**Background**

A purchasing group of packaging and assembly machine builders buys shared components by framework tender. Its members clamp, push, lift and eject workpieces in stations with little depth. They need a compact, double-acting pneumatic cylinder of 50 mm bore and 35 mm stroke that any member can bolt in without adapters. Demand is 5,000 a year.

**Goals**

- Stroke 35 mm, +1/0, powered both ways.
- At 0.5 MPa, push a working load of 589 N with at most 60 % of the theoretical thrust. Lift 50 kg along the rod on the outward stroke, with thrust of twice the weight.
- Speed up to 500 mm/s.
- At 0.5 MPa, absorb 0.9 J from the load at either end. The machine's own stop takes anything above that.
- Five million double strokes before overhaul. A member's workshop then changes the sliding and static seals with hand tools.
- Price of 25 euros or less, without fittings.

**Constraints**

- Retracted length, rod end included: 85 mm at most. Cross-section within 72 x 80 mm, without fittings.
- Mass 650 g at most, as some units ride on moving arms.
- Mounting by four M6 socket-head screws on a 50 x 50 mm square about the rod's axis, inserted from either end. Either end must seat flat on a plate.
- Two ports on one side, for G 1/4 and R 1/4 fittings.
- Rod end with female M10 thread, and a hold for a spanner while the load is screwed on.
- Air filtered to 40 micrometres, up to 1.0 MPa; proof pressure 1.5 MPa; -20 to 70 °C.
- The machine guides the load, but the rod's tip must bear 30 N sideways anywhere in the stroke.
- The outside must be ready to hold position switches for a later order. Sensing is not part of this one.

## Design

**What the air and the load do**

A 50 mm bore at 0.5 MPa pushes with π/4 × 50² × 0.5 = 982 N. The working load of 589 N is 60 % of that, and 50 kg weighs 491 N, half of it. At 1.0 MPa the push is 1,963 N. At proof pressure the rear cover, sealed at 52 mm, carries π/4 × 52² × 1.5 = 3.2 kN.

The end stops set the hardest case. An energy of 0.9 J is 7 kg at 500 mm/s, or 50 kg at 190 mm/s. It has to be absorbed in very little length, so the peak force can exceed the proof load.

**Fitting 35 mm of stroke into 85 mm**

The usual layout is a tube between two ported end caps, held by tie rods. A 1/4 inch port needs a mouth of about 14 mm, so with 1.5 mm of metal on each side a cap is 17 mm thick. Two caps, 35 mm of stroke, 11.9 mm of piston with its stops and 8 mm of protruding rod make 88.9 mm. That is too long.

I therefore move the ports outward, onto a ridge along the barrel, where they overlap the covers and the piston's end positions. The covers become thin discs inside the body. From the front, the length is 4.5 lip, 2.0 circlip, 4.3 cover, 35.0 travel, 11.9 piston with stops, 4.3 cover, 2.0 circlip and 4.5 lip: 68.5 mm. With the rod 8 mm out, the retracted length is 76.5 mm.

**One section for barrel, ports, frame and switches**

The body is a length of aluminium 6063-T6 extrusion, 64 mm wide and 73.3 mm high over the ridge. Milling it from a solid block would start with 64 x 73.3 x 68.5 mm, or 0.87 kg, to leave about 317 g. At 5,000 a year and this price, an extrusion die is the better spend. Steel would make the body alone about 920 g, over the mass limit.

The die also gives two switch slots beside the ridge and T-slots in the other three sides at no machining cost. Behind a T-slot the barrel wall is 3.4 mm thick, and 2.4 mm at the wider cover seats. Hoop stress there at proof pressure is 1.5 × 26 / 2.4 = 16 MPa.

Each mounting hole is 6.6 mm, with an 11 mm counterbore 8 mm deep at both ends, so an M6 head sinks fully whichever way the screw goes in. Both covers stay below the body's end faces, which then seat flat.

**A port over a circlip groove**

Without the 9.3 mm ridge, only 4.5 mm of metal would lie over the circlip groove. With it, the port pocket can be 13.0 mm deep and still leave 0.8 mm there. Full Rp 1/4 thread runs 12.0 mm deep. Only 1 mm remains below it, less than a tap's lead needs, so the thread is milled. A 7 mm ridge would allow only 9.7 mm of thread, in which a G 1/4 fitting with a 12 mm stud bottoms, and a pocket 0.3 mm short of the 11.0 mm that the longest R 1/4 end can need.

A 3 mm feed hole opens between the cover's O-ring and the nearest point that the piston seal reaches. Choked exhaust leaves at roughly 200 m/s, so the hole allows 200 × 7.07 × 0.8 / 1,963 = 0.58 m/s at the piston. That is enough for 500 mm/s, with little in hand.

**Closing the ends**

Screwed-in covers need a large thread in each part, and bolted covers compete with the mounting screws for the corners. A DIN 472 circlip needs one turned groove and comes out with pliers. Under a 5.9 kN end blow, the 4.5 mm lip sees 5,900 / (0.92 × π × 55 × 4.5) = 8 MPa of shear, allowing for the circlip's gap. Lips of 3 mm would shorten the body by 3 mm and see 12 MPa. But DIN 472 advises 4.5 mm here, and air would throw out a cover whose lip breaks. Where a T-slot passes the groove, only 0.9 mm of wall remains and the lip has to bridge it, so this spot must be proved by test.

The covers are turned from 6061-T6 bar. Their flanges bend where the 35 mm boss begins, so a 2.5 mm radius blends that corner. I estimate 140 MPa there at each full blow, close to what this alloy bears repeatedly. A 3 mm blend would already catch the circlip's lugs as it is fitted.

**Stopping in one millimetre**

Air cushions would need spears, pockets and needle valves, which cost length and money. Instead, an NBR ring on each piston face stands 1.0 mm proud. It must absorb 0.9 J plus the push over its travel: 0.9 + 982 × 0.0007 = 1.6 J in 0.7 mm. Rubber stiffens as it flattens, and I estimate a peak of 5.9 kN.

Four channels cross each ring's face. Without them, air would first act only outside the ring's contact face: π/4 × (50² - 38.4²) × 0.5 = 403 N, too little to start the 589 N load.

**Joining piston and rod**

A thin M12 nut is 6 mm high and would lengthen the piston. I rivet the rod's 12 mm spigot over a 5 mm web instead. The head is only 1.5 mm high and lies inside the rear bumper's recess. At 5.9 kN it shears at 5,900 / (π × 11.97 × 1.5) = 105 MPa and presses on the aluminium at about 78 MPa. Anaerobic sealant makes the joint airtight.

The piston is turned from 6061-T6. At 49.4 mm it stays off the bore; only its seal and a PTFE guide ring touch. The rod is C45 steel, ground and hard chromed. Its 20 mm diameter leaves 3.4 mm of steel between the M10 thread and the spanner flats.

**Side load against length**

The rod runs in a wrapped bush, 6 mm long, in the front cover. A 10 mm bush could take 1.5 mm from the wall ahead of it, but would still reach 2.5 mm deeper into the piston and halve its 5 mm web. Keeping the web would mean a longer body.

The price of the short bush shows at full extension. The tip is then 53.8 mm from the bush's middle, and the guide ring only 8.8 mm behind it. At 30 N the ring carries 30 × 53.8 / 8.8 = 183 N and the bush 213 N, or 1.5 MPa on the ring and 2.0 MPa on the 5.4 mm between the bush's chamfers. Both are light for PTFE bearings, but the lever leaves no case for using the rod as a guide.

**Surfaces and bought parts**

The bore is honed and hard anodised for the seal to run on. The bumpers are compression moulded. Bush, seals, O-rings, guide ring, circlips and label are bought. The cylinder has no cables, and its hoses and valve belong to the machine.

**Putting it together and opening it again**

Piston and rod are riveted first, then receive bumpers, seal and guide ring. The front cover gets its bush, rod seal and O-ring. The rear cover and its circlip go into the body. The greased piston enters from the front through a sleeve that shields its seal from the groove, and the front cover and circlip follow. For overhaul, the front circlip releases everything that slides, and the rear one gives access to the last O-ring.

**Check against the brief**

- Bore: met, 50 mm.
- Stroke: to be tested. It is 35.0 mm from touch to touch, and about 35.4 mm at 0.5 MPa and 35.7 mm at 1.0 MPa as the bumpers give. An extreme stack of tolerances, 6 × 0.04 + 2 × 0.12 = 0.48 mm, could use up that margin, so each cylinder is measured, and one outside 35 to 36 mm must get other bumpers.
- Working load and lift: met in theoretical thrust, with nothing over for the factor of two. The return pull is 825 N, only 1.7 times the weight.
- Speed: to be tested. Near each end the piston partly covers the feed hole, and the flow past its edge, with a 1 mm bevel in front but only a 0.3 mm chamfer at the rear, has yet to be worked out.
- 0.9 J at 0.5 MPa: to be tested, with the cover's root and the thin wall behind the circlip groove as the weak spots. Before release, the fatigue of both over five million blows must be worked out, anodising included. If it fails, the flanges must be thicker, for which 8.5 mm of length is free, or the T-slots shallower. The full payload at full speed brings 6.25 J and needs a stop in the machine. The same blow at 1.0 MPa is not covered and could in time break a cover. The push alone then takes 1,963 × 0.0007 = 1.4 J of the bumper's 1.6 J, so the machine's stop must take all above 0.2 J. That remainder hangs on the estimated 0.7 mm of travel, so blows at 1.0 MPa must confirm it.
- Five million double strokes: to be tested, on air filtered to no better than 40 micrometres.
- Overhaul with hand tools: met for all seals, given circlip pliers and the fitting sleeve. Piston and rod are replaced as one.
- Price: not costed. Quotes for die, parts and assembly must show whether 25 euros can be kept. The extrusion, circlips, riveted joint and rubber stops serve it.
- Size: met, 76.5 mm retracted of 85 mm, and 64 x 73.3 mm in section of 72 x 80 mm.
- Mass: met by estimate, about 575 g of 650 g.
- Mounting and rod thread: met, with four 6.6 mm holes for M6 on 50 x 50 mm, covers 0.5 and 3.0 mm below the end faces, and M10 thread 15 mm deep.
- Ports: met. The 12.0 mm of full thread takes a G 1/4 fitting with a 12 mm stud, and the 11.0 mm that the longest R 1/4 end can need.
- Spanner hold: met with a limit. The flats are 3 mm long, so a load flush with the tip calls for a thin spanner.
- Pressure: to be tested. The barrel is lightly stressed, and every cylinder is proof and leak tested.
- Temperature: to be tested at -20 °C, where the rubber is stiffest, and at 70 °C, where the bumpers give most.
- Side load: met, 2.0 MPa on the bush at full extension. At 500 mm/s that is 1.0 MPa·m/s, and PTFE-lined bushes bear about 1.8.
- Switches: the slots are there, but their hold isn't shown until a switch is chosen and checked against them. Sensing will need a magnet, and with it a longer piston and body.

**Open point**

- Limit of 0.2 J at 1.0 MPa: it goes into the data sheet once blows at that pressure confirm it. Members need it before they design their stops.

design.py (build123d, millimetres) builds the pieces and their assembly, and ends with product, the parts list, where each made piece names the folder of its shop programs. Its other words: bodies: what moves as one, the first standing still; joins: how the copies of a body hold; joints: a tree, each at 0 in the pose drawn; flexible: thin and springy; stops: copies that meet at the end of a range; order: each copy with the way it comes from, and how far; show: about six seconds of the product at work; stands: false if it is held, hung or bolted down; mounted: what a wall, door or bench holds; set: formed after fitting; yearly: how many are made in a year; spec: the ratings, loads, sizes and flows of such a product; drives: what moves each axis; tools: tool points with their payload; tolerances: datums, sizes and fits that matter, by piece.

FILE: design.py
"""Compact double-acting air cylinder, pattern, 50 bore x 35 stroke.

Every round piece is built with its axis along z.
"""
import math

from build123d import *


# Rating
BORE = 50
STROKE = 35
WORKING_MPA = 0.5
MOST_MPA = 1.0
PROOF_MPA = 1.5
SPEED = 500  # mm/s
PAYLOAD_KG = 50  # lifted along the rod, with a margin of two
WORKING_LOAD = 589  # N, 60 % of the push at the working pressure
END_BLOW = 5900  # N, with which a bumper stops 0.9 J and the working push, in 0.7 of its 1.0
SIDE_LOAD = 30

# Fits to ISO 286, on the sizes as drawn; they hold after anodising
BORE_FIT = "H9"
SEAT_FIT = "H8"
COVER_FIT = "h7"
BUSH_FIT = "H7"
GUIDE_FIT = "h8"
SPIGOT_HOLE_FIT = "H7"
SPIGOT_FIT = "h7"
ROOT_FIT = "h9"  # grooves of O-rings and piston seal
GROOVE_FIT = "H10"  # grooves of circlips and rod seal
CLOSE = 0.04  # plus or minus, on faces that set an end play or the stroke
RUN_OUT = 0.03  # of diameters that centre the rod

# Edges
EDGE = 0.3  # edge break
ROOT_R = 0.4  # inside corners of turned shoulders
LEAD_ANGLE = 20  # lead-in where a seal enters the body

# Body: the extruded section
WIDTH = 64
LENGTH = 68.5
CORNER_BEVEL = 4
CORNER_R = 1
SECTION_R = 0.4  # all the remaining corners of the section
RIDGE_HEIGHT = 9.3
RIDGE_TOP = 20
RIDGE_FOOT = 28.8
RELIEF_WIDTH = 36  # flanks and underside stand back between their corner pads
RELIEF_DEPTH = 1
RAIL_MOUTH = 17  # T-slot for switches, in the flanks and the underside
RAIL_WIDTH = 20
RAIL_DEPTH = 2.6
RAIL_LIP = 1.3
RAIL_RIB = 2.2
SLOT_AT = (14, 25.7)  # switch slot beside the ridge: the middle of its floor
SLOT_LEAN = 27
SLOT_WIDTH = 5
SLOT_HEIGHT = 4.2
SLOT_NECK = 3.8
SLOT_LIP = 1.5  # upright land under the ridge's foot

# Body: mounting holes for ISO 4762 M6 screws
HOLE_PITCH = 50
HOLE_D = 6.6
COUNTERBORE_D = 11
COUNTERBORE_DEPTH = 8  # at both ends

# Body: cover seats; the rear one repeats the front one
SEAT_D = 52
SEAT_DEPTH = 11
LEAD_IN = 1.1  # length of the lead-ins of seat and bore
GROOVE_LEAD_IN = 0.7  # takes the O-ring past the circlip groove's inner edge
CLIP_LIP = 4.5  # as DIN 472 advises
CLIP_GROOVE_D = 55  # groove to DIN 472 for a 52 bore
CLIP_GROOVE_WIDTH = 2.15

PORT_D = 13.157
PORT_PITCH = 1.337
PORT_PLAY = 0.02  # over the basic thread after anodising, within both Rp 1/4 and G 1/4
PORT_DRILL = 11.5
PORT_FROM_END = 12
PORT_MOUTH = 14
PORT_THREAD_DEPTH = 12  # full thread: takes a G 1/4 stud of 12, and the longest R 1/4 end of 11
PORT_DEPTH = 13  # leaves 0.8 over the circlip groove
FEED_D = 3  # opens between the cover's O-ring and the piston seal

# Circlip DIN 472 52 x 2, as it sits in its groove
CLIP_T = 2
CLIP_BACK = 4.7
CLIP_LUG = 6.7
CLIP_LUG_R = 2.5
CLIP_BLEND_R = 10  # from a lug into the ring
CLIP_HOLE = 2.5
CLIP_GAP = 13.5
CLIP_TURN = 3

# Covers: the rim that both share
COVER_D = 51.94
FLANGE_T = 4.3  # leaves 0.2 of end play between step and circlip, and 0.08 at the limits
ORING_CORD = 1.5
ORING_GROOVE_D = 49.7  # stretches a 49 ring by 1.4 % and squeezes its cord by 23 %
ORING_GROOVE_WIDTH = 2
ORING_LAND = 1  # from the flange's inner face

# Front cover
BOSS_D = 35
BOSS_SETBACK = 0.5  # below the body's face
BOSS_EDGE_R = 1
BOSS_ROOT_R = 2.5  # on both covers: the flange bends here at each end blow; the circlip's lugs still pass over it
WIPER_OPENING = 22

# Front cover: seal groove, hub and bush
SEAL_WALL = 1  # ahead of the rod seal's groove
SEAL_GROOVE_D = 28
SEAL_GROOVE_WIDTH = 4
THROAT_D = 20.4
HUB_D = 26  # nests in the piston at full stroke
HUB_HEIGHT = 3
BUSH_OD = 23  # seat of a wrapped bush with the diameters of ISO 3547
BUSH_LENGTH = 6  # the short length that is rolled for cylinder makers
BUSH_PRESS = 0.05  # the bush is sold so much over its seat
BUSH_JOINT = 0.1

# Rear cover: a low boss stiffens it inside the circlip
REAR_BOSS_HEIGHT = 3.5
REAR_BOSS_CHAMFER = 0.5

# Piston
PISTON_D = 49.4  # only the guide ring and the seal touch the bore
PISTON_BEVEL = 1  # on the rod's side: it leaves a ring channel under the feed hole
PISTON_SEAL_AT = 2.9  # front face to the groove: the seal stops short of the feed hole even with the bumper flat
PISTON_SEAL_ROOT = 41
PISTON_SEAL_GROOVE = 2.8
PISTON_SEAL_WIDTH = 2.55
GUIDE_AT = 6.5  # front face to the groove
GUIDE_ROOT = 47
GUIDE_GROOVE = 2.6
GUIDE_WIDTH = 2.5
GUIDE_PLAY = 0.08  # on the bore's diameter
GUIDE_GAP = 1.5
RECESS_D = 39.6  # for a bumper, in both faces
RECESS_DEPTH = 1.6
UNDERCUT_D = 41
UNDERCUT_WIDTH = 0.9
NEST_D = 27  # takes the front cover's hub
NEST_DEPTH = 3.3
SPIGOT_HOLE = 12
SPIGOT_CHAMFER = 0.6  # at both ends: one clears the spigot's root, the rivet swells into the other

# Bumper, NBR of 90 Shore A
BUMPER_ID = 30  # leaves it room to bulge toward the hub
BUMPER_PROUD = 1
BUMPER_R = 0.5
BUMPER_PLAY = 0.2  # on the diameters of recess and undercut
BUMPER_FOOT = 0.8
CHANNELS = 4  # let air past a seated bumper
CHANNEL_WIDTH = 2
CHANNEL_DEPTH = 1

# Piston rod
ROD_SIZE = 20
ROD_D = 19.94  # as ground; 15 microns of chrome bring it to 19.97, the middle of 20 f7
ROD_OUT = 8  # retracted
POSE = 0.5
TIP_D = 18
TIP_TAPER = 2
FLATS_AF = 16.85  # as milled; with the chrome they stay within 17 h13 of ISO 272, for a 17 mm spanner
FLATS_LENGTH = 3  # they run out at 45 degrees, so that the seal slides over
FLATS_TURN = -32
ROD_THREAD = 10  # M10 x 1.5
ROD_PITCH = 1.5
ROD_MOUTH = 11.5
ROD_THREAD_DEPTH = 15
ROD_DRILL_DEPTH = 19.5
DRILL_POINT = 140
SPIGOT_D = 11.97  # goes in with sealant and swells in riveting
RIVET_D = 15.5  # the spigot's end as riveted
RIVET_HEIGHT = 1.5  # stays below the piston's face
RIVET_R = 1

# Rod seal and piston seal; their lips are drawn free, pressed into bore, rod and grooves
ROD_SEAL_WIDTH = 3.8
WIPER_D = 21.9
CUP_WIDTH = 1.8
CUP_ANGLE = 75
CROWN_R = 0.9
WAIST_R = 0.75
GREASE_R = 0.25
LIP_PRESS = 0.35  # how far a free lip stands into the face that it seals on
LIP_RELIEF = 0.3  # how far the flank behind a lip stands back
LIP_TIP = 0.5

# Type label, left blank
LABEL_WIDTH = 8
LABEL_LENGTH = 28
LABEL_T = 0.1
LABEL_R = 0.5
LABEL_AT = (-23.5, 29)  # across, and from the front face

# Sizes that follow
HALF = WIDTH / 2
RIDGE_Y = HALF + RIDGE_HEIGHT
LEAD_SLOPE = math.tan(math.radians(LEAD_ANGLE))
PORTS_Z = (-PORT_FROM_END, PORT_FROM_END - LENGTH)
CLIP_DEPTH = CLIP_LIP + CLIP_T
COVER_DEPTH = CLIP_DEPTH + FLANGE_T  # body's face to a cover's inner face; air holds the cover against its circlip
BOSS_TOP = COVER_DEPTH - BOSS_SETBACK  # over the cover's inner face
SEAL_GROOVE_Z = BOSS_TOP - SEAL_WALL - SEAL_GROOVE_WIDTH
ORING_Z = ORING_LAND + ORING_GROOVE_WIDTH / 2
BUMPER_T = RECESS_DEPTH + BUMPER_PROUD
PISTON_DEPTH = COVER_DEPTH + BUMPER_PROUD + STROKE  # body's face to the retracted piston
PISTON_T = LENGTH - COVER_DEPTH - BUMPER_PROUD - PISTON_DEPTH
WEB_T = PISTON_T - NEST_DEPTH - RECESS_DEPTH
ROD_LENGTH = ROD_OUT + PISTON_DEPTH + NEST_DEPTH  # tip to shoulder
ROD_DRILL = ROD_THREAD - ROD_PITCH
PUSH_AREA = math.pi / 4 * BORE**2

UP = (Align.CENTER, Align.CENTER, Align.MIN)
DOWN = (Align.CENTER, Align.CENTER, Align.MAX)


def rim(part, d, z):
    """The circular edge of diameter d at height z."""
    circles = part.edges().filter_by(GeomType.CIRCLE)
    return circles.filter_by(lambda e: abs(2 * e.radius - d) < 0.01 and abs(e.arc_center.Z - z) < 0.01)


def band(inner, outer, z, width):
    """Half section, in the XZ plane, of a ring between two diameters, from z upward."""
    with BuildSketch(Plane.XZ) as section:
        with Locations((inner / 2, z)):
            Rectangle((outer - inner) / 2, width, align=Align.MIN)
    return section.sketch


def both_ends(depth):
    """The body's two heights that lie so far inside its front and its rear face."""
    return -depth, depth - LENGTH


def on_bevel(vertex):
    """Whether a corner of the body's section belongs to one of its four bevels."""
    return min(abs(vertex.X), abs(vertex.Y)) > HOLE_PITCH / 2


def body_section():
    """The extrusion's outline, with the ridge toward +y."""
    flank = HALF - RELIEF_DEPTH
    neck_from = SLOT_HEIGHT + (SLOT_WIDTH - SLOT_NECK) / 2
    with BuildSketch() as slot:
        with Locations(Location(SLOT_AT, -SLOT_LEAN)):
            Polygon((SLOT_WIDTH / 2, 0), (SLOT_WIDTH / 2, SLOT_HEIGHT), (SLOT_NECK / 2, neck_from), (SLOT_NECK / 2, 2 * neck_from),
                    (-SLOT_NECK / 2, 2 * neck_from), (-SLOT_NECK / 2, neck_from), (-SLOT_WIDTH / 2, SLOT_HEIGHT), (-SLOT_WIDTH / 2, 0), align=None)
        with Locations((RIDGE_FOOT / 2, HALF - SLOT_LIP)):
            Rectangle(SLOT_NECK / 2, 2 * SLOT_LIP, align=Align.MIN)
        mirror(about=Plane.YZ)
    with BuildSketch() as rail:
        Polygon((HALF, -RELIEF_WIDTH / 2), (HALF, RELIEF_WIDTH / 2), (flank, RELIEF_WIDTH / 2 - RELIEF_DEPTH), (flank, RELIEF_DEPTH - RELIEF_WIDTH / 2), align=None)
        with Locations((flank - RAIL_DEPTH, 0)):
            Rectangle(RAIL_DEPTH, RAIL_MOUTH, align=(Align.MIN, Align.CENTER))
            Rectangle(RAIL_DEPTH - RAIL_LIP, RAIL_WIDTH, align=(Align.MIN, Align.CENTER))
            Rectangle(RAIL_DEPTH, RAIL_RIB, align=(Align.MIN, Align.CENTER), mode=Mode.SUBTRACT)
    with BuildSketch() as section:
        Rectangle(WIDTH, WIDTH)
        chamfer(section.vertices(), CORNER_BEVEL)
        Polygon((RIDGE_FOOT / 2, HALF), (RIDGE_TOP / 2, RIDGE_Y), (-RIDGE_TOP / 2, RIDGE_Y), (-RIDGE_FOOT / 2, HALF), align=None)
        add(slot.sketch, mode=Mode.SUBTRACT)
        with PolarLocations(0, 3, start_angle=180, angular_range=270):
            add(rail.sketch, mode=Mode.SUBTRACT)
        fillet(section.vertices().filter_by(lambda v: not on_bevel(v)), SECTION_R)
        fillet(section.vertices().filter_by(on_bevel), CORNER_R)
    return section.sketch


def make_body():
    """Barrel, port block and frame in one; the front face lies on z = 0."""
    lead = LEAD_IN * LEAD_SLOPE
    with BuildSketch(Plane.XZ) as seat:
        Polygon((0, 0), (0, -SEAT_DEPTH - LEAD_IN), (BORE / 2, -SEAT_DEPTH - LEAD_IN), (BORE / 2 + lead, -SEAT_DEPTH),
                (SEAT_D / 2, -SEAT_DEPTH), (SEAT_D / 2, -LEAD_IN), (SEAT_D / 2 + lead, 0), align=None)
        fillet(seat.vertices().sort_by_distance((SEAT_D / 2, -SEAT_DEPTH, 0))[0], ROOT_R)
        with Locations((0, -CLIP_LIP)):
            Rectangle(CLIP_GROOVE_D / 2, CLIP_GROOVE_WIDTH, align=(Align.MIN, Align.MAX))
        chamfer_z = -CLIP_LIP - CLIP_GROOVE_WIDTH
        Polygon((SEAT_D / 2, chamfer_z), (SEAT_D / 2, chamfer_z - GROOVE_LEAD_IN), (SEAT_D / 2 + lead, chamfer_z), align=None)
    with BuildPart() as end_cuts:
        revolve(seat.sketch, Axis.Z)
        with GridLocations(HOLE_PITCH, HOLE_PITCH, 2, 2):
            Cylinder(COUNTERBORE_D / 2, COUNTERBORE_DEPTH, align=DOWN)
            Cone(COUNTERBORE_D / 2, COUNTERBORE_D / 2 + EDGE, EDGE, align=DOWN)
        mirror(about=Plane.XY.offset(-LENGTH / 2))
    with BuildPart() as body:
        extrude(body_section(), amount=-LENGTH)
        chamfer([edge for end in body.faces().filter_by(Plane.XY) for edge in end.edges()], EDGE)
        Hole(BORE / 2)
        with GridLocations(HOLE_PITCH, HOLE_PITCH, 2, 2):
            Hole(HOLE_D / 2)
        add(end_cuts.part, mode=Mode.SUBTRACT)
        with Locations(*[Plane((0, RIDGE_Y, z), z_dir=(0, 1, 0)) for z in PORTS_Z]):
            CounterSinkHole(PORT_D / 2, PORT_MOUTH / 2, PORT_THREAD_DEPTH, counter_sink_angle=90)
            Hole(PORT_DRILL / 2, PORT_DEPTH)
            Hole(FEED_D / 2, RIDGE_Y)
    return body.part


def make_front_cover():
    """Carries the rod seal and the bush; the flange's inner face lies on z = 0."""
    with BuildPart() as cover:
        Cylinder(COVER_D / 2, FLANGE_T, align=UP)
        Cylinder(BOSS_D / 2, BOSS_TOP, align=UP)
        Cylinder(HUB_D / 2, HUB_HEIGHT, align=DOWN)
        fillet(rim(cover, BOSS_D, FLANGE_T), BOSS_ROOT_R)
        fillet(rim(cover, BOSS_D, BOSS_TOP), BOSS_EDGE_R)
        revolve(band(ORING_GROOVE_D, COVER_D, ORING_LAND, ORING_GROOVE_WIDTH), Axis.Z, mode=Mode.SUBTRACT)
        Hole(THROAT_D / 2)
        revolve(band(0, BUSH_OD, -HUB_HEIGHT, BUSH_LENGTH), Axis.Z, mode=Mode.SUBTRACT)
        revolve(band(0, SEAL_GROOVE_D, SEAL_GROOVE_Z, SEAL_GROOVE_WIDTH), Axis.Z, mode=Mode.SUBTRACT)
        revolve(band(0, WIPER_OPENING, BOSS_TOP - SEAL_WALL, SEAL_WALL), Axis.Z, mode=Mode.SUBTRACT)
        fillet(rim(cover, HUB_D, 0) + rim(cover, BUSH_OD, BUSH_LENGTH - HUB_HEIGHT), ROOT_R)
        chamfer(rim(cover, COVER_D, 0) + rim(cover, COVER_D, FLANGE_T) + rim(cover, HUB_D, -HUB_HEIGHT)
                + rim(cover, BUSH_OD, -HUB_HEIGHT) + rim(cover, WIPER_OPENING, BOSS_TOP), EDGE)
    return cover.part


def make_rear_cover():
    """Shuts the bore's rear end; the inner face lies on z = 0, the boss points to +z."""
    with BuildPart() as cover:
        Cylinder(COVER_D / 2, FLANGE_T, align=UP)
        Cylinder(BOSS_D / 2, FLANGE_T + REAR_BOSS_HEIGHT, align=UP)
        fillet(rim(cover, BOSS_D, FLANGE_T), BOSS_ROOT_R)
        chamfer(rim(cover, BOSS_D, FLANGE_T + REAR_BOSS_HEIGHT), REAR_BOSS_CHAMFER)
        revolve(band(ORING_GROOVE_D, COVER_D, ORING_LAND, ORING_GROOVE_WIDTH), Axis.Z, mode=Mode.SUBTRACT)
        chamfer(rim(cover, COVER_D, 0) + rim(cover, COVER_D, FLANGE_T), EDGE)
    return cover.part


def make_piston():
    """The rod-side face lies on z = 0."""
    rear_floor = RECESS_DEPTH - PISTON_T
    with BuildPart() as piston:
        Cylinder(PISTON_D / 2, PISTON_T, align=DOWN)
        chamfer(rim(piston, PISTON_D, 0), PISTON_BEVEL)
        revolve(band(PISTON_SEAL_ROOT, PISTON_D, -PISTON_SEAL_AT - PISTON_SEAL_GROOVE, PISTON_SEAL_GROOVE), Axis.Z, mode=Mode.SUBTRACT)
        revolve(band(GUIDE_ROOT, PISTON_D, -GUIDE_AT - GUIDE_GROOVE, GUIDE_GROOVE), Axis.Z, mode=Mode.SUBTRACT)
        for recess_z, undercut_z in ((-RECESS_DEPTH, -RECESS_DEPTH), (-PISTON_T, rear_floor - UNDERCUT_WIDTH)):
            revolve(band(0, RECESS_D, recess_z, RECESS_DEPTH), Axis.Z, mode=Mode.SUBTRACT)
            revolve(band(0, UNDERCUT_D, undercut_z, UNDERCUT_WIDTH), Axis.Z, mode=Mode.SUBTRACT)
        CounterBoreHole(SPIGOT_HOLE / 2, NEST_D / 2, NEST_DEPTH)
        fillet(rim(piston, NEST_D, -NEST_DEPTH), ROOT_R)
        chamfer(rim(piston, SPIGOT_HOLE, -NEST_DEPTH) + rim(piston, SPIGOT_HOLE, rear_floor), SPIGOT_CHAMFER)
        chamfer(rim(piston, RECESS_D, 0) + rim(piston, RECESS_D, -PISTON_T) + rim(piston, PISTON_D, -PISTON_T), EDGE)
    return piston.part


def make_piston_rod(riveted=True):
    """The tip lies on z = 0. Before riveting, the head's metal is a plain length of spigot."""
    point = ROD_DRILL / 2 / math.tan(math.radians(DRILL_POINT / 2))
    head_z = -ROD_LENGTH - WEB_T
    with BuildPart() as head:
        with Locations((0, 0, head_z)):
            Cylinder(RIVET_D / 2, RIVET_HEIGHT, align=DOWN)
        fillet(head.edges().sort_by(Axis.Z)[0], RIVET_R)
        with BuildSketch(Plane.XZ), Locations((SPIGOT_D / 2, head_z)):
            Polygon((0, 0), (SPIGOT_CHAMFER, 0), (0, SPIGOT_CHAMFER), align=None)  # fills the hole's chamfer
        revolve(axis=Axis.Z)
    tail = 0 if riveted else head.part.volume / (math.pi / 4 * SPIGOT_D**2)
    with BuildPart() as rod:
        with BuildSketch(Plane.XZ):
            Polygon((0, 0), (0, -ROD_LENGTH), (ROD_D / 2, -ROD_LENGTH), (ROD_D / 2, -TIP_TAPER), (TIP_D / 2, 0), align=None)
        revolve(axis=Axis.Z)
        chamfer(rim(rod, ROD_D, -ROD_LENGTH), EDGE)
        Cylinder(SPIGOT_D / 2, ROD_LENGTH + WEB_T + tail, align=DOWN)
        fillet(rim(rod, SPIGOT_D, -ROD_LENGTH), ROOT_R)
        if riveted:
            add(head.part)
        else:
            chamfer(rod.edges().sort_by(Axis.Z)[0], EDGE)
        with BuildSketch(Plane.YZ):
            Polygon((FLATS_AF / 2, 0), (FLATS_AF / 2, -FLATS_LENGTH), (ROD_SIZE / 2, -FLATS_LENGTH - (ROD_SIZE - FLATS_AF) / 2), (ROD_SIZE / 2, 0), align=None)
            mirror(about=Plane.YZ)
        extrude(amount=ROD_SIZE / 2, both=True, mode=Mode.SUBTRACT)
        CounterSinkHole(ROD_THREAD / 2, ROD_MOUTH / 2, ROD_THREAD_DEPTH, counter_sink_angle=90)
        Hole(ROD_DRILL / 2, ROD_DRILL_DEPTH)
        with Locations((0, 0, -ROD_DRILL_DEPTH)):
            Cone(0, ROD_DRILL / 2, point, align=DOWN, mode=Mode.SUBTRACT)
    return rod.part


def make_bumper():
    """Its foot, on z = 0, snaps under the lip of the piston's recess."""
    with BuildPart() as bumper:
        Cylinder((UNDERCUT_D - BUMPER_PLAY) / 2, BUMPER_FOOT, align=UP)
        Cylinder((RECESS_D - BUMPER_PLAY) / 2, BUMPER_T, align=UP)
        Hole(BUMPER_ID / 2)
        fillet(bumper.edges().group_by(Axis.Z)[-1], BUMPER_R)
        with Locations((0, 0, BUMPER_T)), PolarLocations((RECESS_D + BUMPER_ID) / 4, CHANNELS):
            Box(RECESS_D - BUMPER_ID, CHANNEL_WIDTH, CHANNEL_DEPTH, align=DOWN, mode=Mode.SUBTRACT)
    return bumper.part


def make_circlip():
    """Sprung into its groove, from z = 0 up, with its gap at -y."""
    outer = CLIP_GROOVE_D / 2
    reach, across = outer - CLIP_LUG + CLIP_LUG_R, CLIP_GAP / 2 + CLIP_LUG_R
    eye = (across, -math.sqrt(reach**2 - across**2))
    with BuildPart() as clip:
        with BuildSketch() as flat:
            Circle(outer)
            with Locations((0, -0.2 * CLIP_BACK)):
                Circle(outer - 0.8 * CLIP_BACK, mode=Mode.SUBTRACT)  # off centre: the ring thins toward its lugs
            with Locations(eye):
                Circle(CLIP_LUG_R)
                Rectangle(CLIP_LUG_R, CLIP_LUG, align=Align.MAX)
            Circle(outer, mode=Mode.INTERSECT)
            fillet(flat.vertices().sort_by_distance((across + CLIP_LUG_R, eye[1], 0))[0], CLIP_BLEND_R)
            with Locations(eye):
                Circle(CLIP_HOLE / 2, mode=Mode.SUBTRACT)  # for the pliers
            Rectangle(CLIP_GAP, 2 * outer, align=(Align.CENTER, Align.MAX), mode=Mode.SUBTRACT)
            split(bisect_by=Plane.YZ)
            mirror(about=Plane.YZ)
        extrude(amount=CLIP_T)
    return clip.part


def make_rod_bush():
    """Rolled from lined strip; it stands on z = 0."""
    with BuildPart() as bush:
        Cylinder((BUSH_OD + BUSH_PRESS) / 2, BUSH_LENGTH, align=UP)
        Hole(ROD_SIZE / 2)
        chamfer(bush.edges().filter_by(GeomType.CIRCLE), EDGE)
        Box(BUSH_JOINT, BUSH_OD, BUSH_LENGTH, align=(Align.CENTER, Align.MIN, Align.MIN), mode=Mode.SUBTRACT)
    return bush.part


def make_rod_seal():
    """A U-cup that opens to -z, toward the air, with a wiper lip in the cover's opening; its heel lies on z = 0."""
    rod, groove, wiper = ROD_SIZE / 2, SEAL_GROOVE_D / 2, WIPER_D / 2
    middle, back = (rod + groove) / 2, -ROD_SEAL_WIDTH
    with BuildPart() as seal:
        with BuildSketch(Plane.XZ):
            Polygon((groove, 0), (wiper, 0), (wiper, SEAL_WALL - LIP_TIP), (rod + LIP_RELIEF, SEAL_WALL), (rod - LIP_PRESS, SEAL_WALL - LIP_RELIEF),
                    (rod + LIP_RELIEF, 0), (rod + LIP_RELIEF, back / 2), (rod - LIP_PRESS, back + LIP_TIP), (rod + LIP_RELIEF, back),
                    (groove - LIP_RELIEF, back), (groove + LIP_PRESS, back + LIP_TIP), (groove, back / 2), align=None)
            with Locations((middle, back)):
                Trapezoid(CUP_WIDTH, ROD_SEAL_WIDTH / 2, CUP_ANGLE, align=(Align.CENTER, Align.MIN), mode=Mode.SUBTRACT)
        revolve(axis=Axis.Z)
    return seal.part


def make_piston_seal():
    """A narrow two-way seal: a springy waist under a crown with a grease groove; its middle lies on z = 0."""
    root, crown, side = PISTON_SEAL_ROOT / 2 - LIP_PRESS, BORE / 2 + LIP_PRESS, PISTON_SEAL_WIDTH / 2
    waist = (root + crown) / 2
    with BuildPart() as seal:
        with BuildSketch(Plane.XZ):
            with Locations((waist, 0)):
                RectangleRounded(crown - root, PISTON_SEAL_WIDTH, CROWN_R)
            with Locations((waist, side), (waist, -side)):
                Circle(WAIST_R, mode=Mode.SUBTRACT)
            with Locations((crown, 0)):
                Circle(GREASE_R, mode=Mode.SUBTRACT)
        revolve(axis=Axis.Z)
    return seal.part


def make_guide_ring():
    """A split band; its middle lies on z = 0."""
    with BuildPart() as ring:
        Cylinder((BORE - GUIDE_PLAY) / 2, GUIDE_WIDTH)
        Hole(GUIDE_ROOT / 2)
        with Locations((BORE / 2, 0, 0)):
            Box(BORE / 4, GUIDE_GAP, BORE / 4, rotation=(45, 0, 0), mode=Mode.SUBTRACT)  # the scarf joint
    return ring.part


def make_o_ring():
    """As it sits, pressed alike into its groove's root and the body's seat."""
    with BuildPart() as ring:
        Torus((ORING_GROOVE_D + SEAT_D) / 4, ORING_CORD / 2)
    return ring.part


def make_label():
    with BuildPart() as label:
        with BuildSketch():
            RectangleRounded(LABEL_WIDTH, LABEL_LENGTH, LABEL_R)
        extrude(amount=LABEL_T)
    return label.part


def at(depth, turn=0, flipped=False):
    """A place on the cylinder's axis, so far behind the front face; +z points to the rod's tip unless flipped."""
    return Location((0, depth, HALF), (90, 0, 0)) * Rot(0, 180 * flipped, turn)


if __name__ == "__main__":
    circlip, o_ring, bumper = make_circlip(), make_o_ring(), make_bumper()
    piston_face = PISTON_DEPTH - POSE
    assembly = Compound(children=[
        at(0) * make_body(),  # Body-1
        at(COVER_DEPTH) * make_front_cover(),  # Front cover-1
        at(COVER_DEPTH + HUB_HEIGHT) * make_rod_bush(),  # Rod bush-1
        at(BOSS_SETBACK + SEAL_WALL) * make_rod_seal(),  # Rod seal-1
        at(COVER_DEPTH - ORING_Z) * o_ring,  # Cover O-ring-1
        at(CLIP_DEPTH, CLIP_TURN) * circlip,  # Circlip-1
        at(LENGTH - COVER_DEPTH, flipped=True) * make_rear_cover(),  # Rear cover-1
        at(LENGTH - COVER_DEPTH + ORING_Z) * o_ring,  # Cover O-ring-2
        at(LENGTH - CLIP_DEPTH, flipped=True) * circlip,  # Circlip-2
        at(-ROD_OUT - POSE, FLATS_TURN) * make_piston_rod(),  # Piston rod-1
        at(piston_face) * make_piston(),  # Piston-1
        at(piston_face + PISTON_SEAL_AT + PISTON_SEAL_GROOVE / 2) * make_piston_seal(),  # Piston seal-1
        at(piston_face + GUIDE_AT + GUIDE_GROOVE / 2) * make_guide_ring(),  # Guide ring-1
        at(piston_face + RECESS_DEPTH) * bumper,  # Bumper-1
        at(piston_face + PISTON_T - RECESS_DEPTH, flipped=True) * bumper,  # Bumper-2
        Location((*LABEL_AT, WIDTH)) * make_label(),  # Label-1
    ])

FRONT, REAR = [0, -1, 0], [0, 1, 0]
TIP = [0, -ROD_OUT - POSE, HALF]
IN, OUT = -POSE, STROKE - POSE
PORT_Z = HALF + RIDGE_Y - 2  # just inside a port's mouth
COVER_RIM = [COVER_D / 2, 0, (ORING_LAND + EDGE) / 2]
COVER_DATUMS = [[COVER_D / 2 - CLIP_T, 0, FLANGE_T], COVER_RIM]  # the face on the circlip, and the pilot
COVER_FEATURES = [
    {"at": COVER_RIM, "size": COVER_FIT},
    {"at": [COVER_D / 2, 0, FLANGE_T - 2 * EDGE], "size": COVER_FIT},
    {"at": [ORING_GROOVE_D / 2, 0, ORING_Z], "size": ROOT_FIT, "position": RUN_OUT, "ra": 0.8},
    {"at": [(COVER_D + HUB_D) / 4, 0, 0], "place": CLOSE},
]

product = {
    "name": "Compact air cylinder 50 x 35",
    "yearly": 5000,
    "pieces": {
        "Body": {"folder": "body", "material": "aluminium 6063-T6", "finish": "anodised aluminium"},
        "Front cover": {"folder": "front_cover", "material": "aluminium 6061-T6", "finish": "anodised aluminium"},
        "Rear cover": {"folder": "rear_cover", "material": "aluminium 6061-T6", "finish": "anodised aluminium"},
        "Piston": {"folder": "piston", "material": "aluminium 6061-T6", "finish": "anodised aluminium"},
        "Piston rod": {"folder": "piston_rod", "material": "steel C45", "finish": "#96949a hard chrome", "set": True},
        "Bumper": {"folder": "bumper", "material": "rubber NBR", "finish": "black rubber"},
        "Rod bush": {"bought": "wrapped composite bush 20 x 23 x 6", "material": "mild steel strip with sintered bronze and PTFE lining", "finish": "bronze", "grams": 4.5},
        "Rod seal": {"bought": "pneumatic rod seal with wiper 20 x 28 x 3.8, NBR, 16 bar", "material": "rubber NBR", "finish": "black rubber", "grams": 1.2},
        "Piston seal": {"bought": "pneumatic two-way piston seal 50 x 41 x 2.55, NBR, 16 bar", "material": "rubber NBR", "finish": "black rubber", "grams": 1.9},
        "Guide ring": {"bought": "split piston guide ring 50 x 47 x 2.5, bronze-filled PTFE", "material": "PTFE", "finish": "#9a6b4a plastic", "grams": 1.6, "flexible": True},
        "Cover O-ring": {"bought": "ORING 49x1.5", "material": "rubber NBR", "finish": "black rubber"},
        "Circlip": {"bought": "bore circlip DIN 472 52 x 2, groove 55 x 2.15", "material": "spring steel", "finish": "nickel", "grams": 8.8, "flexible": True},
        "Label": {"bought": "self-adhesive polyester label 28 x 8, matt silver", "material": "PET", "finish": "#dcdde2 plastic", "grams": 0.03},
    },
    "bodies": {
        "barrel": ["Body-1"],
        "piston rings": ["Piston seal-1", "Guide ring-1"],
        "rod": ["Piston rod-1", "Piston-1", "Bumper-1", "Bumper-2"],
    },
    "joins": [
        ["Rod bush-1", "Front cover-1", "press"],
        ["Piston rod-1", "Piston-1", "stake"],  # orbitally riveted
        ["Piston rod-1", "Piston-1", "glue"],  # anaerobic sealant round the spigot and under the shoulder keeps the two air rooms apart
        ["Bumper-1", "Piston-1", "snap"],
        ["Bumper-2", "Piston-1", "snap"],
        # Each circlip is closed with pliers and springs open into its groove
        ["Circlip-1", "Body-1", "snap"],
        ["Circlip-2", "Body-1", "snap"],
        ["Label-1", "Body-1", "glue"],
    ],
    "joints": [
        {"name": "stroke", "type": "slide", "on": "barrel", "moves": "piston rings", "at": [0, 0, HALF], "axis": FRONT, "range": [IN, OUT]},
        {"name": "rod spin", "type": "hinge", "on": "piston rings", "moves": "rod", "at": [0, PISTON_DEPTH, HALF], "axis": FRONT},
    ],
    "stops": [
        {"joint": "stroke", "at": IN, "between": ["Bumper-2", "Rear cover-1"]},
        {"joint": "stroke", "at": OUT, "between": ["Bumper-1", "Front cover-1"]},
    ],
    # Air is the only supply, 0.15 to 1.0 MPa: the rear port extends the rod, the front port retracts it. There are no electrics.
    "drives": [{"joint": "stroke", "by": ["Body-1", "Piston seal-1"], "rated": round(PUSH_AREA * WORKING_MPA), "peak": round(PUSH_AREA * MOST_MPA), "speed": SPEED, "brake": False}],
    "tools": [{"on": "Piston rod-1", "at": TIP, "payload_kg": PAYLOAD_KG}],  # along the rod only: the machine guides the load
    "stands": False,  # it rests on its corner pads on a bench, but works only when bolted down
    "mounted": ["Body-1"],  # by four M6 screws of the machine
    # Seals, O-rings and the guide ring are stretched or folded in by hand; the piston enters through a fitting sleeve
    "order": [
        {"group": "piston", "steps": [
            {"put": ["Piston-1"]},
            {"put": ["Piston rod-1"], "from": FRONT, "travel": 20},
            {"put": ["Bumper-1"], "from": FRONT, "travel": 65},
            {"put": ["Bumper-2"], "from": REAR, "travel": 10},
            {"put": ["Piston seal-1"], "from": REAR, "travel": 15},
            {"put": ["Guide ring-1"], "from": REAR, "travel": 10},
        ]},
        {"group": "front cover", "steps": [
            {"put": ["Front cover-1"]},
            {"put": ["Rod bush-1"], "from": REAR, "travel": 15},
            {"put": ["Rod seal-1"], "from": FRONT, "travel": 15},
            {"put": ["Cover O-ring-1"], "from": REAR, "travel": 15},
        ]},
        {"group": "rear cover", "steps": [
            {"put": ["Rear cover-1"]},
            {"put": ["Cover O-ring-2"], "from": FRONT, "travel": 10},
        ]},
        {"put": ["Body-1"]},
        {"put": ["@rear cover"], "from": REAR, "travel": 20},
        {"put": ["Circlip-2"], "from": REAR, "travel": 15},
        {"put": ["@piston"], "from": FRONT, "travel": 65},
        {"put": ["@front cover"], "from": FRONT, "travel": 30},
        {"put": ["Circlip-1"], "from": FRONT, "travel": 20},
        {"put": ["Label-1"], "from": [0, 0, 1], "travel": 15},
    ],
    "show": [
        {"move": {"stroke": OUT}, "seconds": 1.2},
        {"move": {"stroke": IN}, "seconds": 1.2},
        {"move": {"stroke": OUT}, "seconds": 1.2},
        {"move": {"rod spin": 180}, "seconds": 1.2},
        {"move": {"stroke": IN}, "seconds": 1.2},
    ],
    "tolerances": {
        "Body": {"general": "ISO 2768-mK", "datums": [[0, HALF, 0], [BORE / 2, 0, -LENGTH / 2]], "features": [
            {"at": [BORE / 2, 0, -LENGTH / 2], "size": BORE_FIT, "ra": 0.4},
            *[{"at": [SEAT_D / 2, 0, z], "size": SEAT_FIT, "position": RUN_OUT, "ra": 0.8} for z in both_ends(COVER_DEPTH - ORING_Z)],
            *[{"at": [CLIP_GROOVE_D / 2, 0, z], "size": GROOVE_FIT} for z in both_ends(CLIP_LIP + CLIP_T / 2)],
            *[{"at": [(CLIP_GROOVE_D + SEAT_D) / 4, 0, z], "place": CLOSE} for z in both_ends(CLIP_LIP)],  # the flanks that the circlips bear on
            *[{"at": [SEAT_D / 2 - LEAD_IN / 2, 0, z], "place": CLOSE} for z in both_ends(SEAT_DEPTH)],  # the steps behind the covers
            *[{"at": [FEED_D, RIDGE_Y - PORT_DEPTH, z], "place": 0.1} for z in PORTS_Z],
        ]},
        "Front cover": {"general": "ISO 2768-mK", "datums": COVER_DATUMS, "features": [
            *COVER_FEATURES,
            {"at": [BUSH_OD / 2, 0, 0], "size": BUSH_FIT, "position": RUN_OUT},
            {"at": [SEAL_GROOVE_D / 2, 0, SEAL_GROOVE_Z + SEAL_GROOVE_WIDTH / 2], "size": GROOVE_FIT, "position": RUN_OUT, "ra": 0.8},
        ]},
        "Rear cover": {"general": "ISO 2768-mK", "datums": COVER_DATUMS, "features": COVER_FEATURES},
        "Piston": {"general": "ISO 2768-mK", "datums": [[(NEST_D + SPIGOT_HOLE) / 4, 0, -NEST_DEPTH], [SPIGOT_HOLE / 2, 0, -NEST_DEPTH - WEB_T / 2]], "features": [
            {"at": [SPIGOT_HOLE / 2, 0, -NEST_DEPTH - WEB_T / 2], "size": SPIGOT_HOLE_FIT},
            {"at": [PISTON_D / 2, 0, -(PISTON_BEVEL + PISTON_SEAL_AT) / 2], "size": "js10"},
            {"at": [PISTON_SEAL_ROOT / 2, 0, -PISTON_SEAL_AT - PISTON_SEAL_GROOVE / 2], "size": ROOT_FIT, "position": RUN_OUT, "ra": 0.8},
            {"at": [GUIDE_ROOT / 2, 0, -GUIDE_AT - GUIDE_GROOVE / 2], "size": GUIDE_FIT, "position": RUN_OUT},
            *[{"at": [(GUIDE_ROOT + PISTON_D) / 4, 0, -z], "place": CLOSE} for z in (GUIDE_AT, GUIDE_AT + GUIDE_GROOVE)],
            *[{"at": [(BUMPER_ID + RECESS_D) / 4, 0, -z], "place": CLOSE} for z in (RECESS_DEPTH, PISTON_T - RECESS_DEPTH)],
        ]},
        "Piston rod": {"general": "ISO 2768-mK", "datums": [[(ROD_D + SPIGOT_D) / 4, 0, -ROD_LENGTH], [ROD_D / 2, 0, -ROD_LENGTH / 2]], "features": [
            {"at": [ROD_D / 2, 0, -ROD_LENGTH / 2], "size": "js6", "ra": 0.2},  # before the chrome
            {"at": [SPIGOT_D / 2, 0, -ROD_LENGTH - WEB_T / 2], "size": SPIGOT_FIT, "position": RUN_OUT},
            *[{"at": [0, side * FLATS_AF / 2, -FLATS_LENGTH / 2], "place": 0.05} for side in (1, -1)],  # the spanner flats, before the chrome
        ]},
        "Bumper": {"general": "ISO 3302-1 M2", "datums": [[(BUMPER_ID + RECESS_D) / 4, 0, 0]], "features": [
            {"at": [(BUMPER_ID + RECESS_D) / 4, CHANNEL_WIDTH, BUMPER_T], "place": 0.12},
        ]},
    },
    "spec": {
        "size": [WIDTH, LENGTH + ROD_OUT + POSE, WIDTH + RIDGE_HEIGHT],
        "grams": 575,
        "celsius": [-20, 70],
        "mates": [["Body-1", "G1/4"], ["Body-1", f"holes {HOLE_PITCH}"], ["Piston rod-1", f"M{ROD_THREAD}"]],  # the ports are Rp 1/4, of G 1/4's size
        "work": [{"drive": "stroke", "by": "fluid", "out": "stroke", "travel": STROKE, "newtons": WORKING_LOAD, "rated": round(PUSH_AREA * WORKING_MPA)}],
        "loads": [
            {"in": "Body-1", "bar": 10 * PROOF_MPA},
            {"on": "Piston rod-1", "newtons": round(PUSH_AREA * MOST_MPA), "way": REAR, "at": TIP},
            {"on": "Front cover-1", "newtons": END_BLOW, "way": FRONT},
            {"on": "Rear cover-1", "newtons": END_BLOW, "way": REAR},
            {"on": "Piston rod-1", "newtons": SIDE_LOAD, "way": [0, 0, -1], "at": TIP},
        ],
        # Each port leads to the shut room on its side of the piston; the valve belongs to the machine.
        "flows": [
            {"of": "air", "bar": 10 * MOST_MPA, "in": [0, PORT_FROM_END, PORT_Z], "out": [0, LENGTH / 2, HALF + (BORE + ROD_SIZE) / 4], "open": {"stroke": IN}, "bore": FEED_D},
            {"of": "air", "bar": 10 * MOST_MPA, "in": [0, LENGTH - PORT_FROM_END, PORT_Z], "out": [0, LENGTH / 2, HALF], "open": {"stroke": OUT}, "bore": FEED_D},
        ],
    },
}
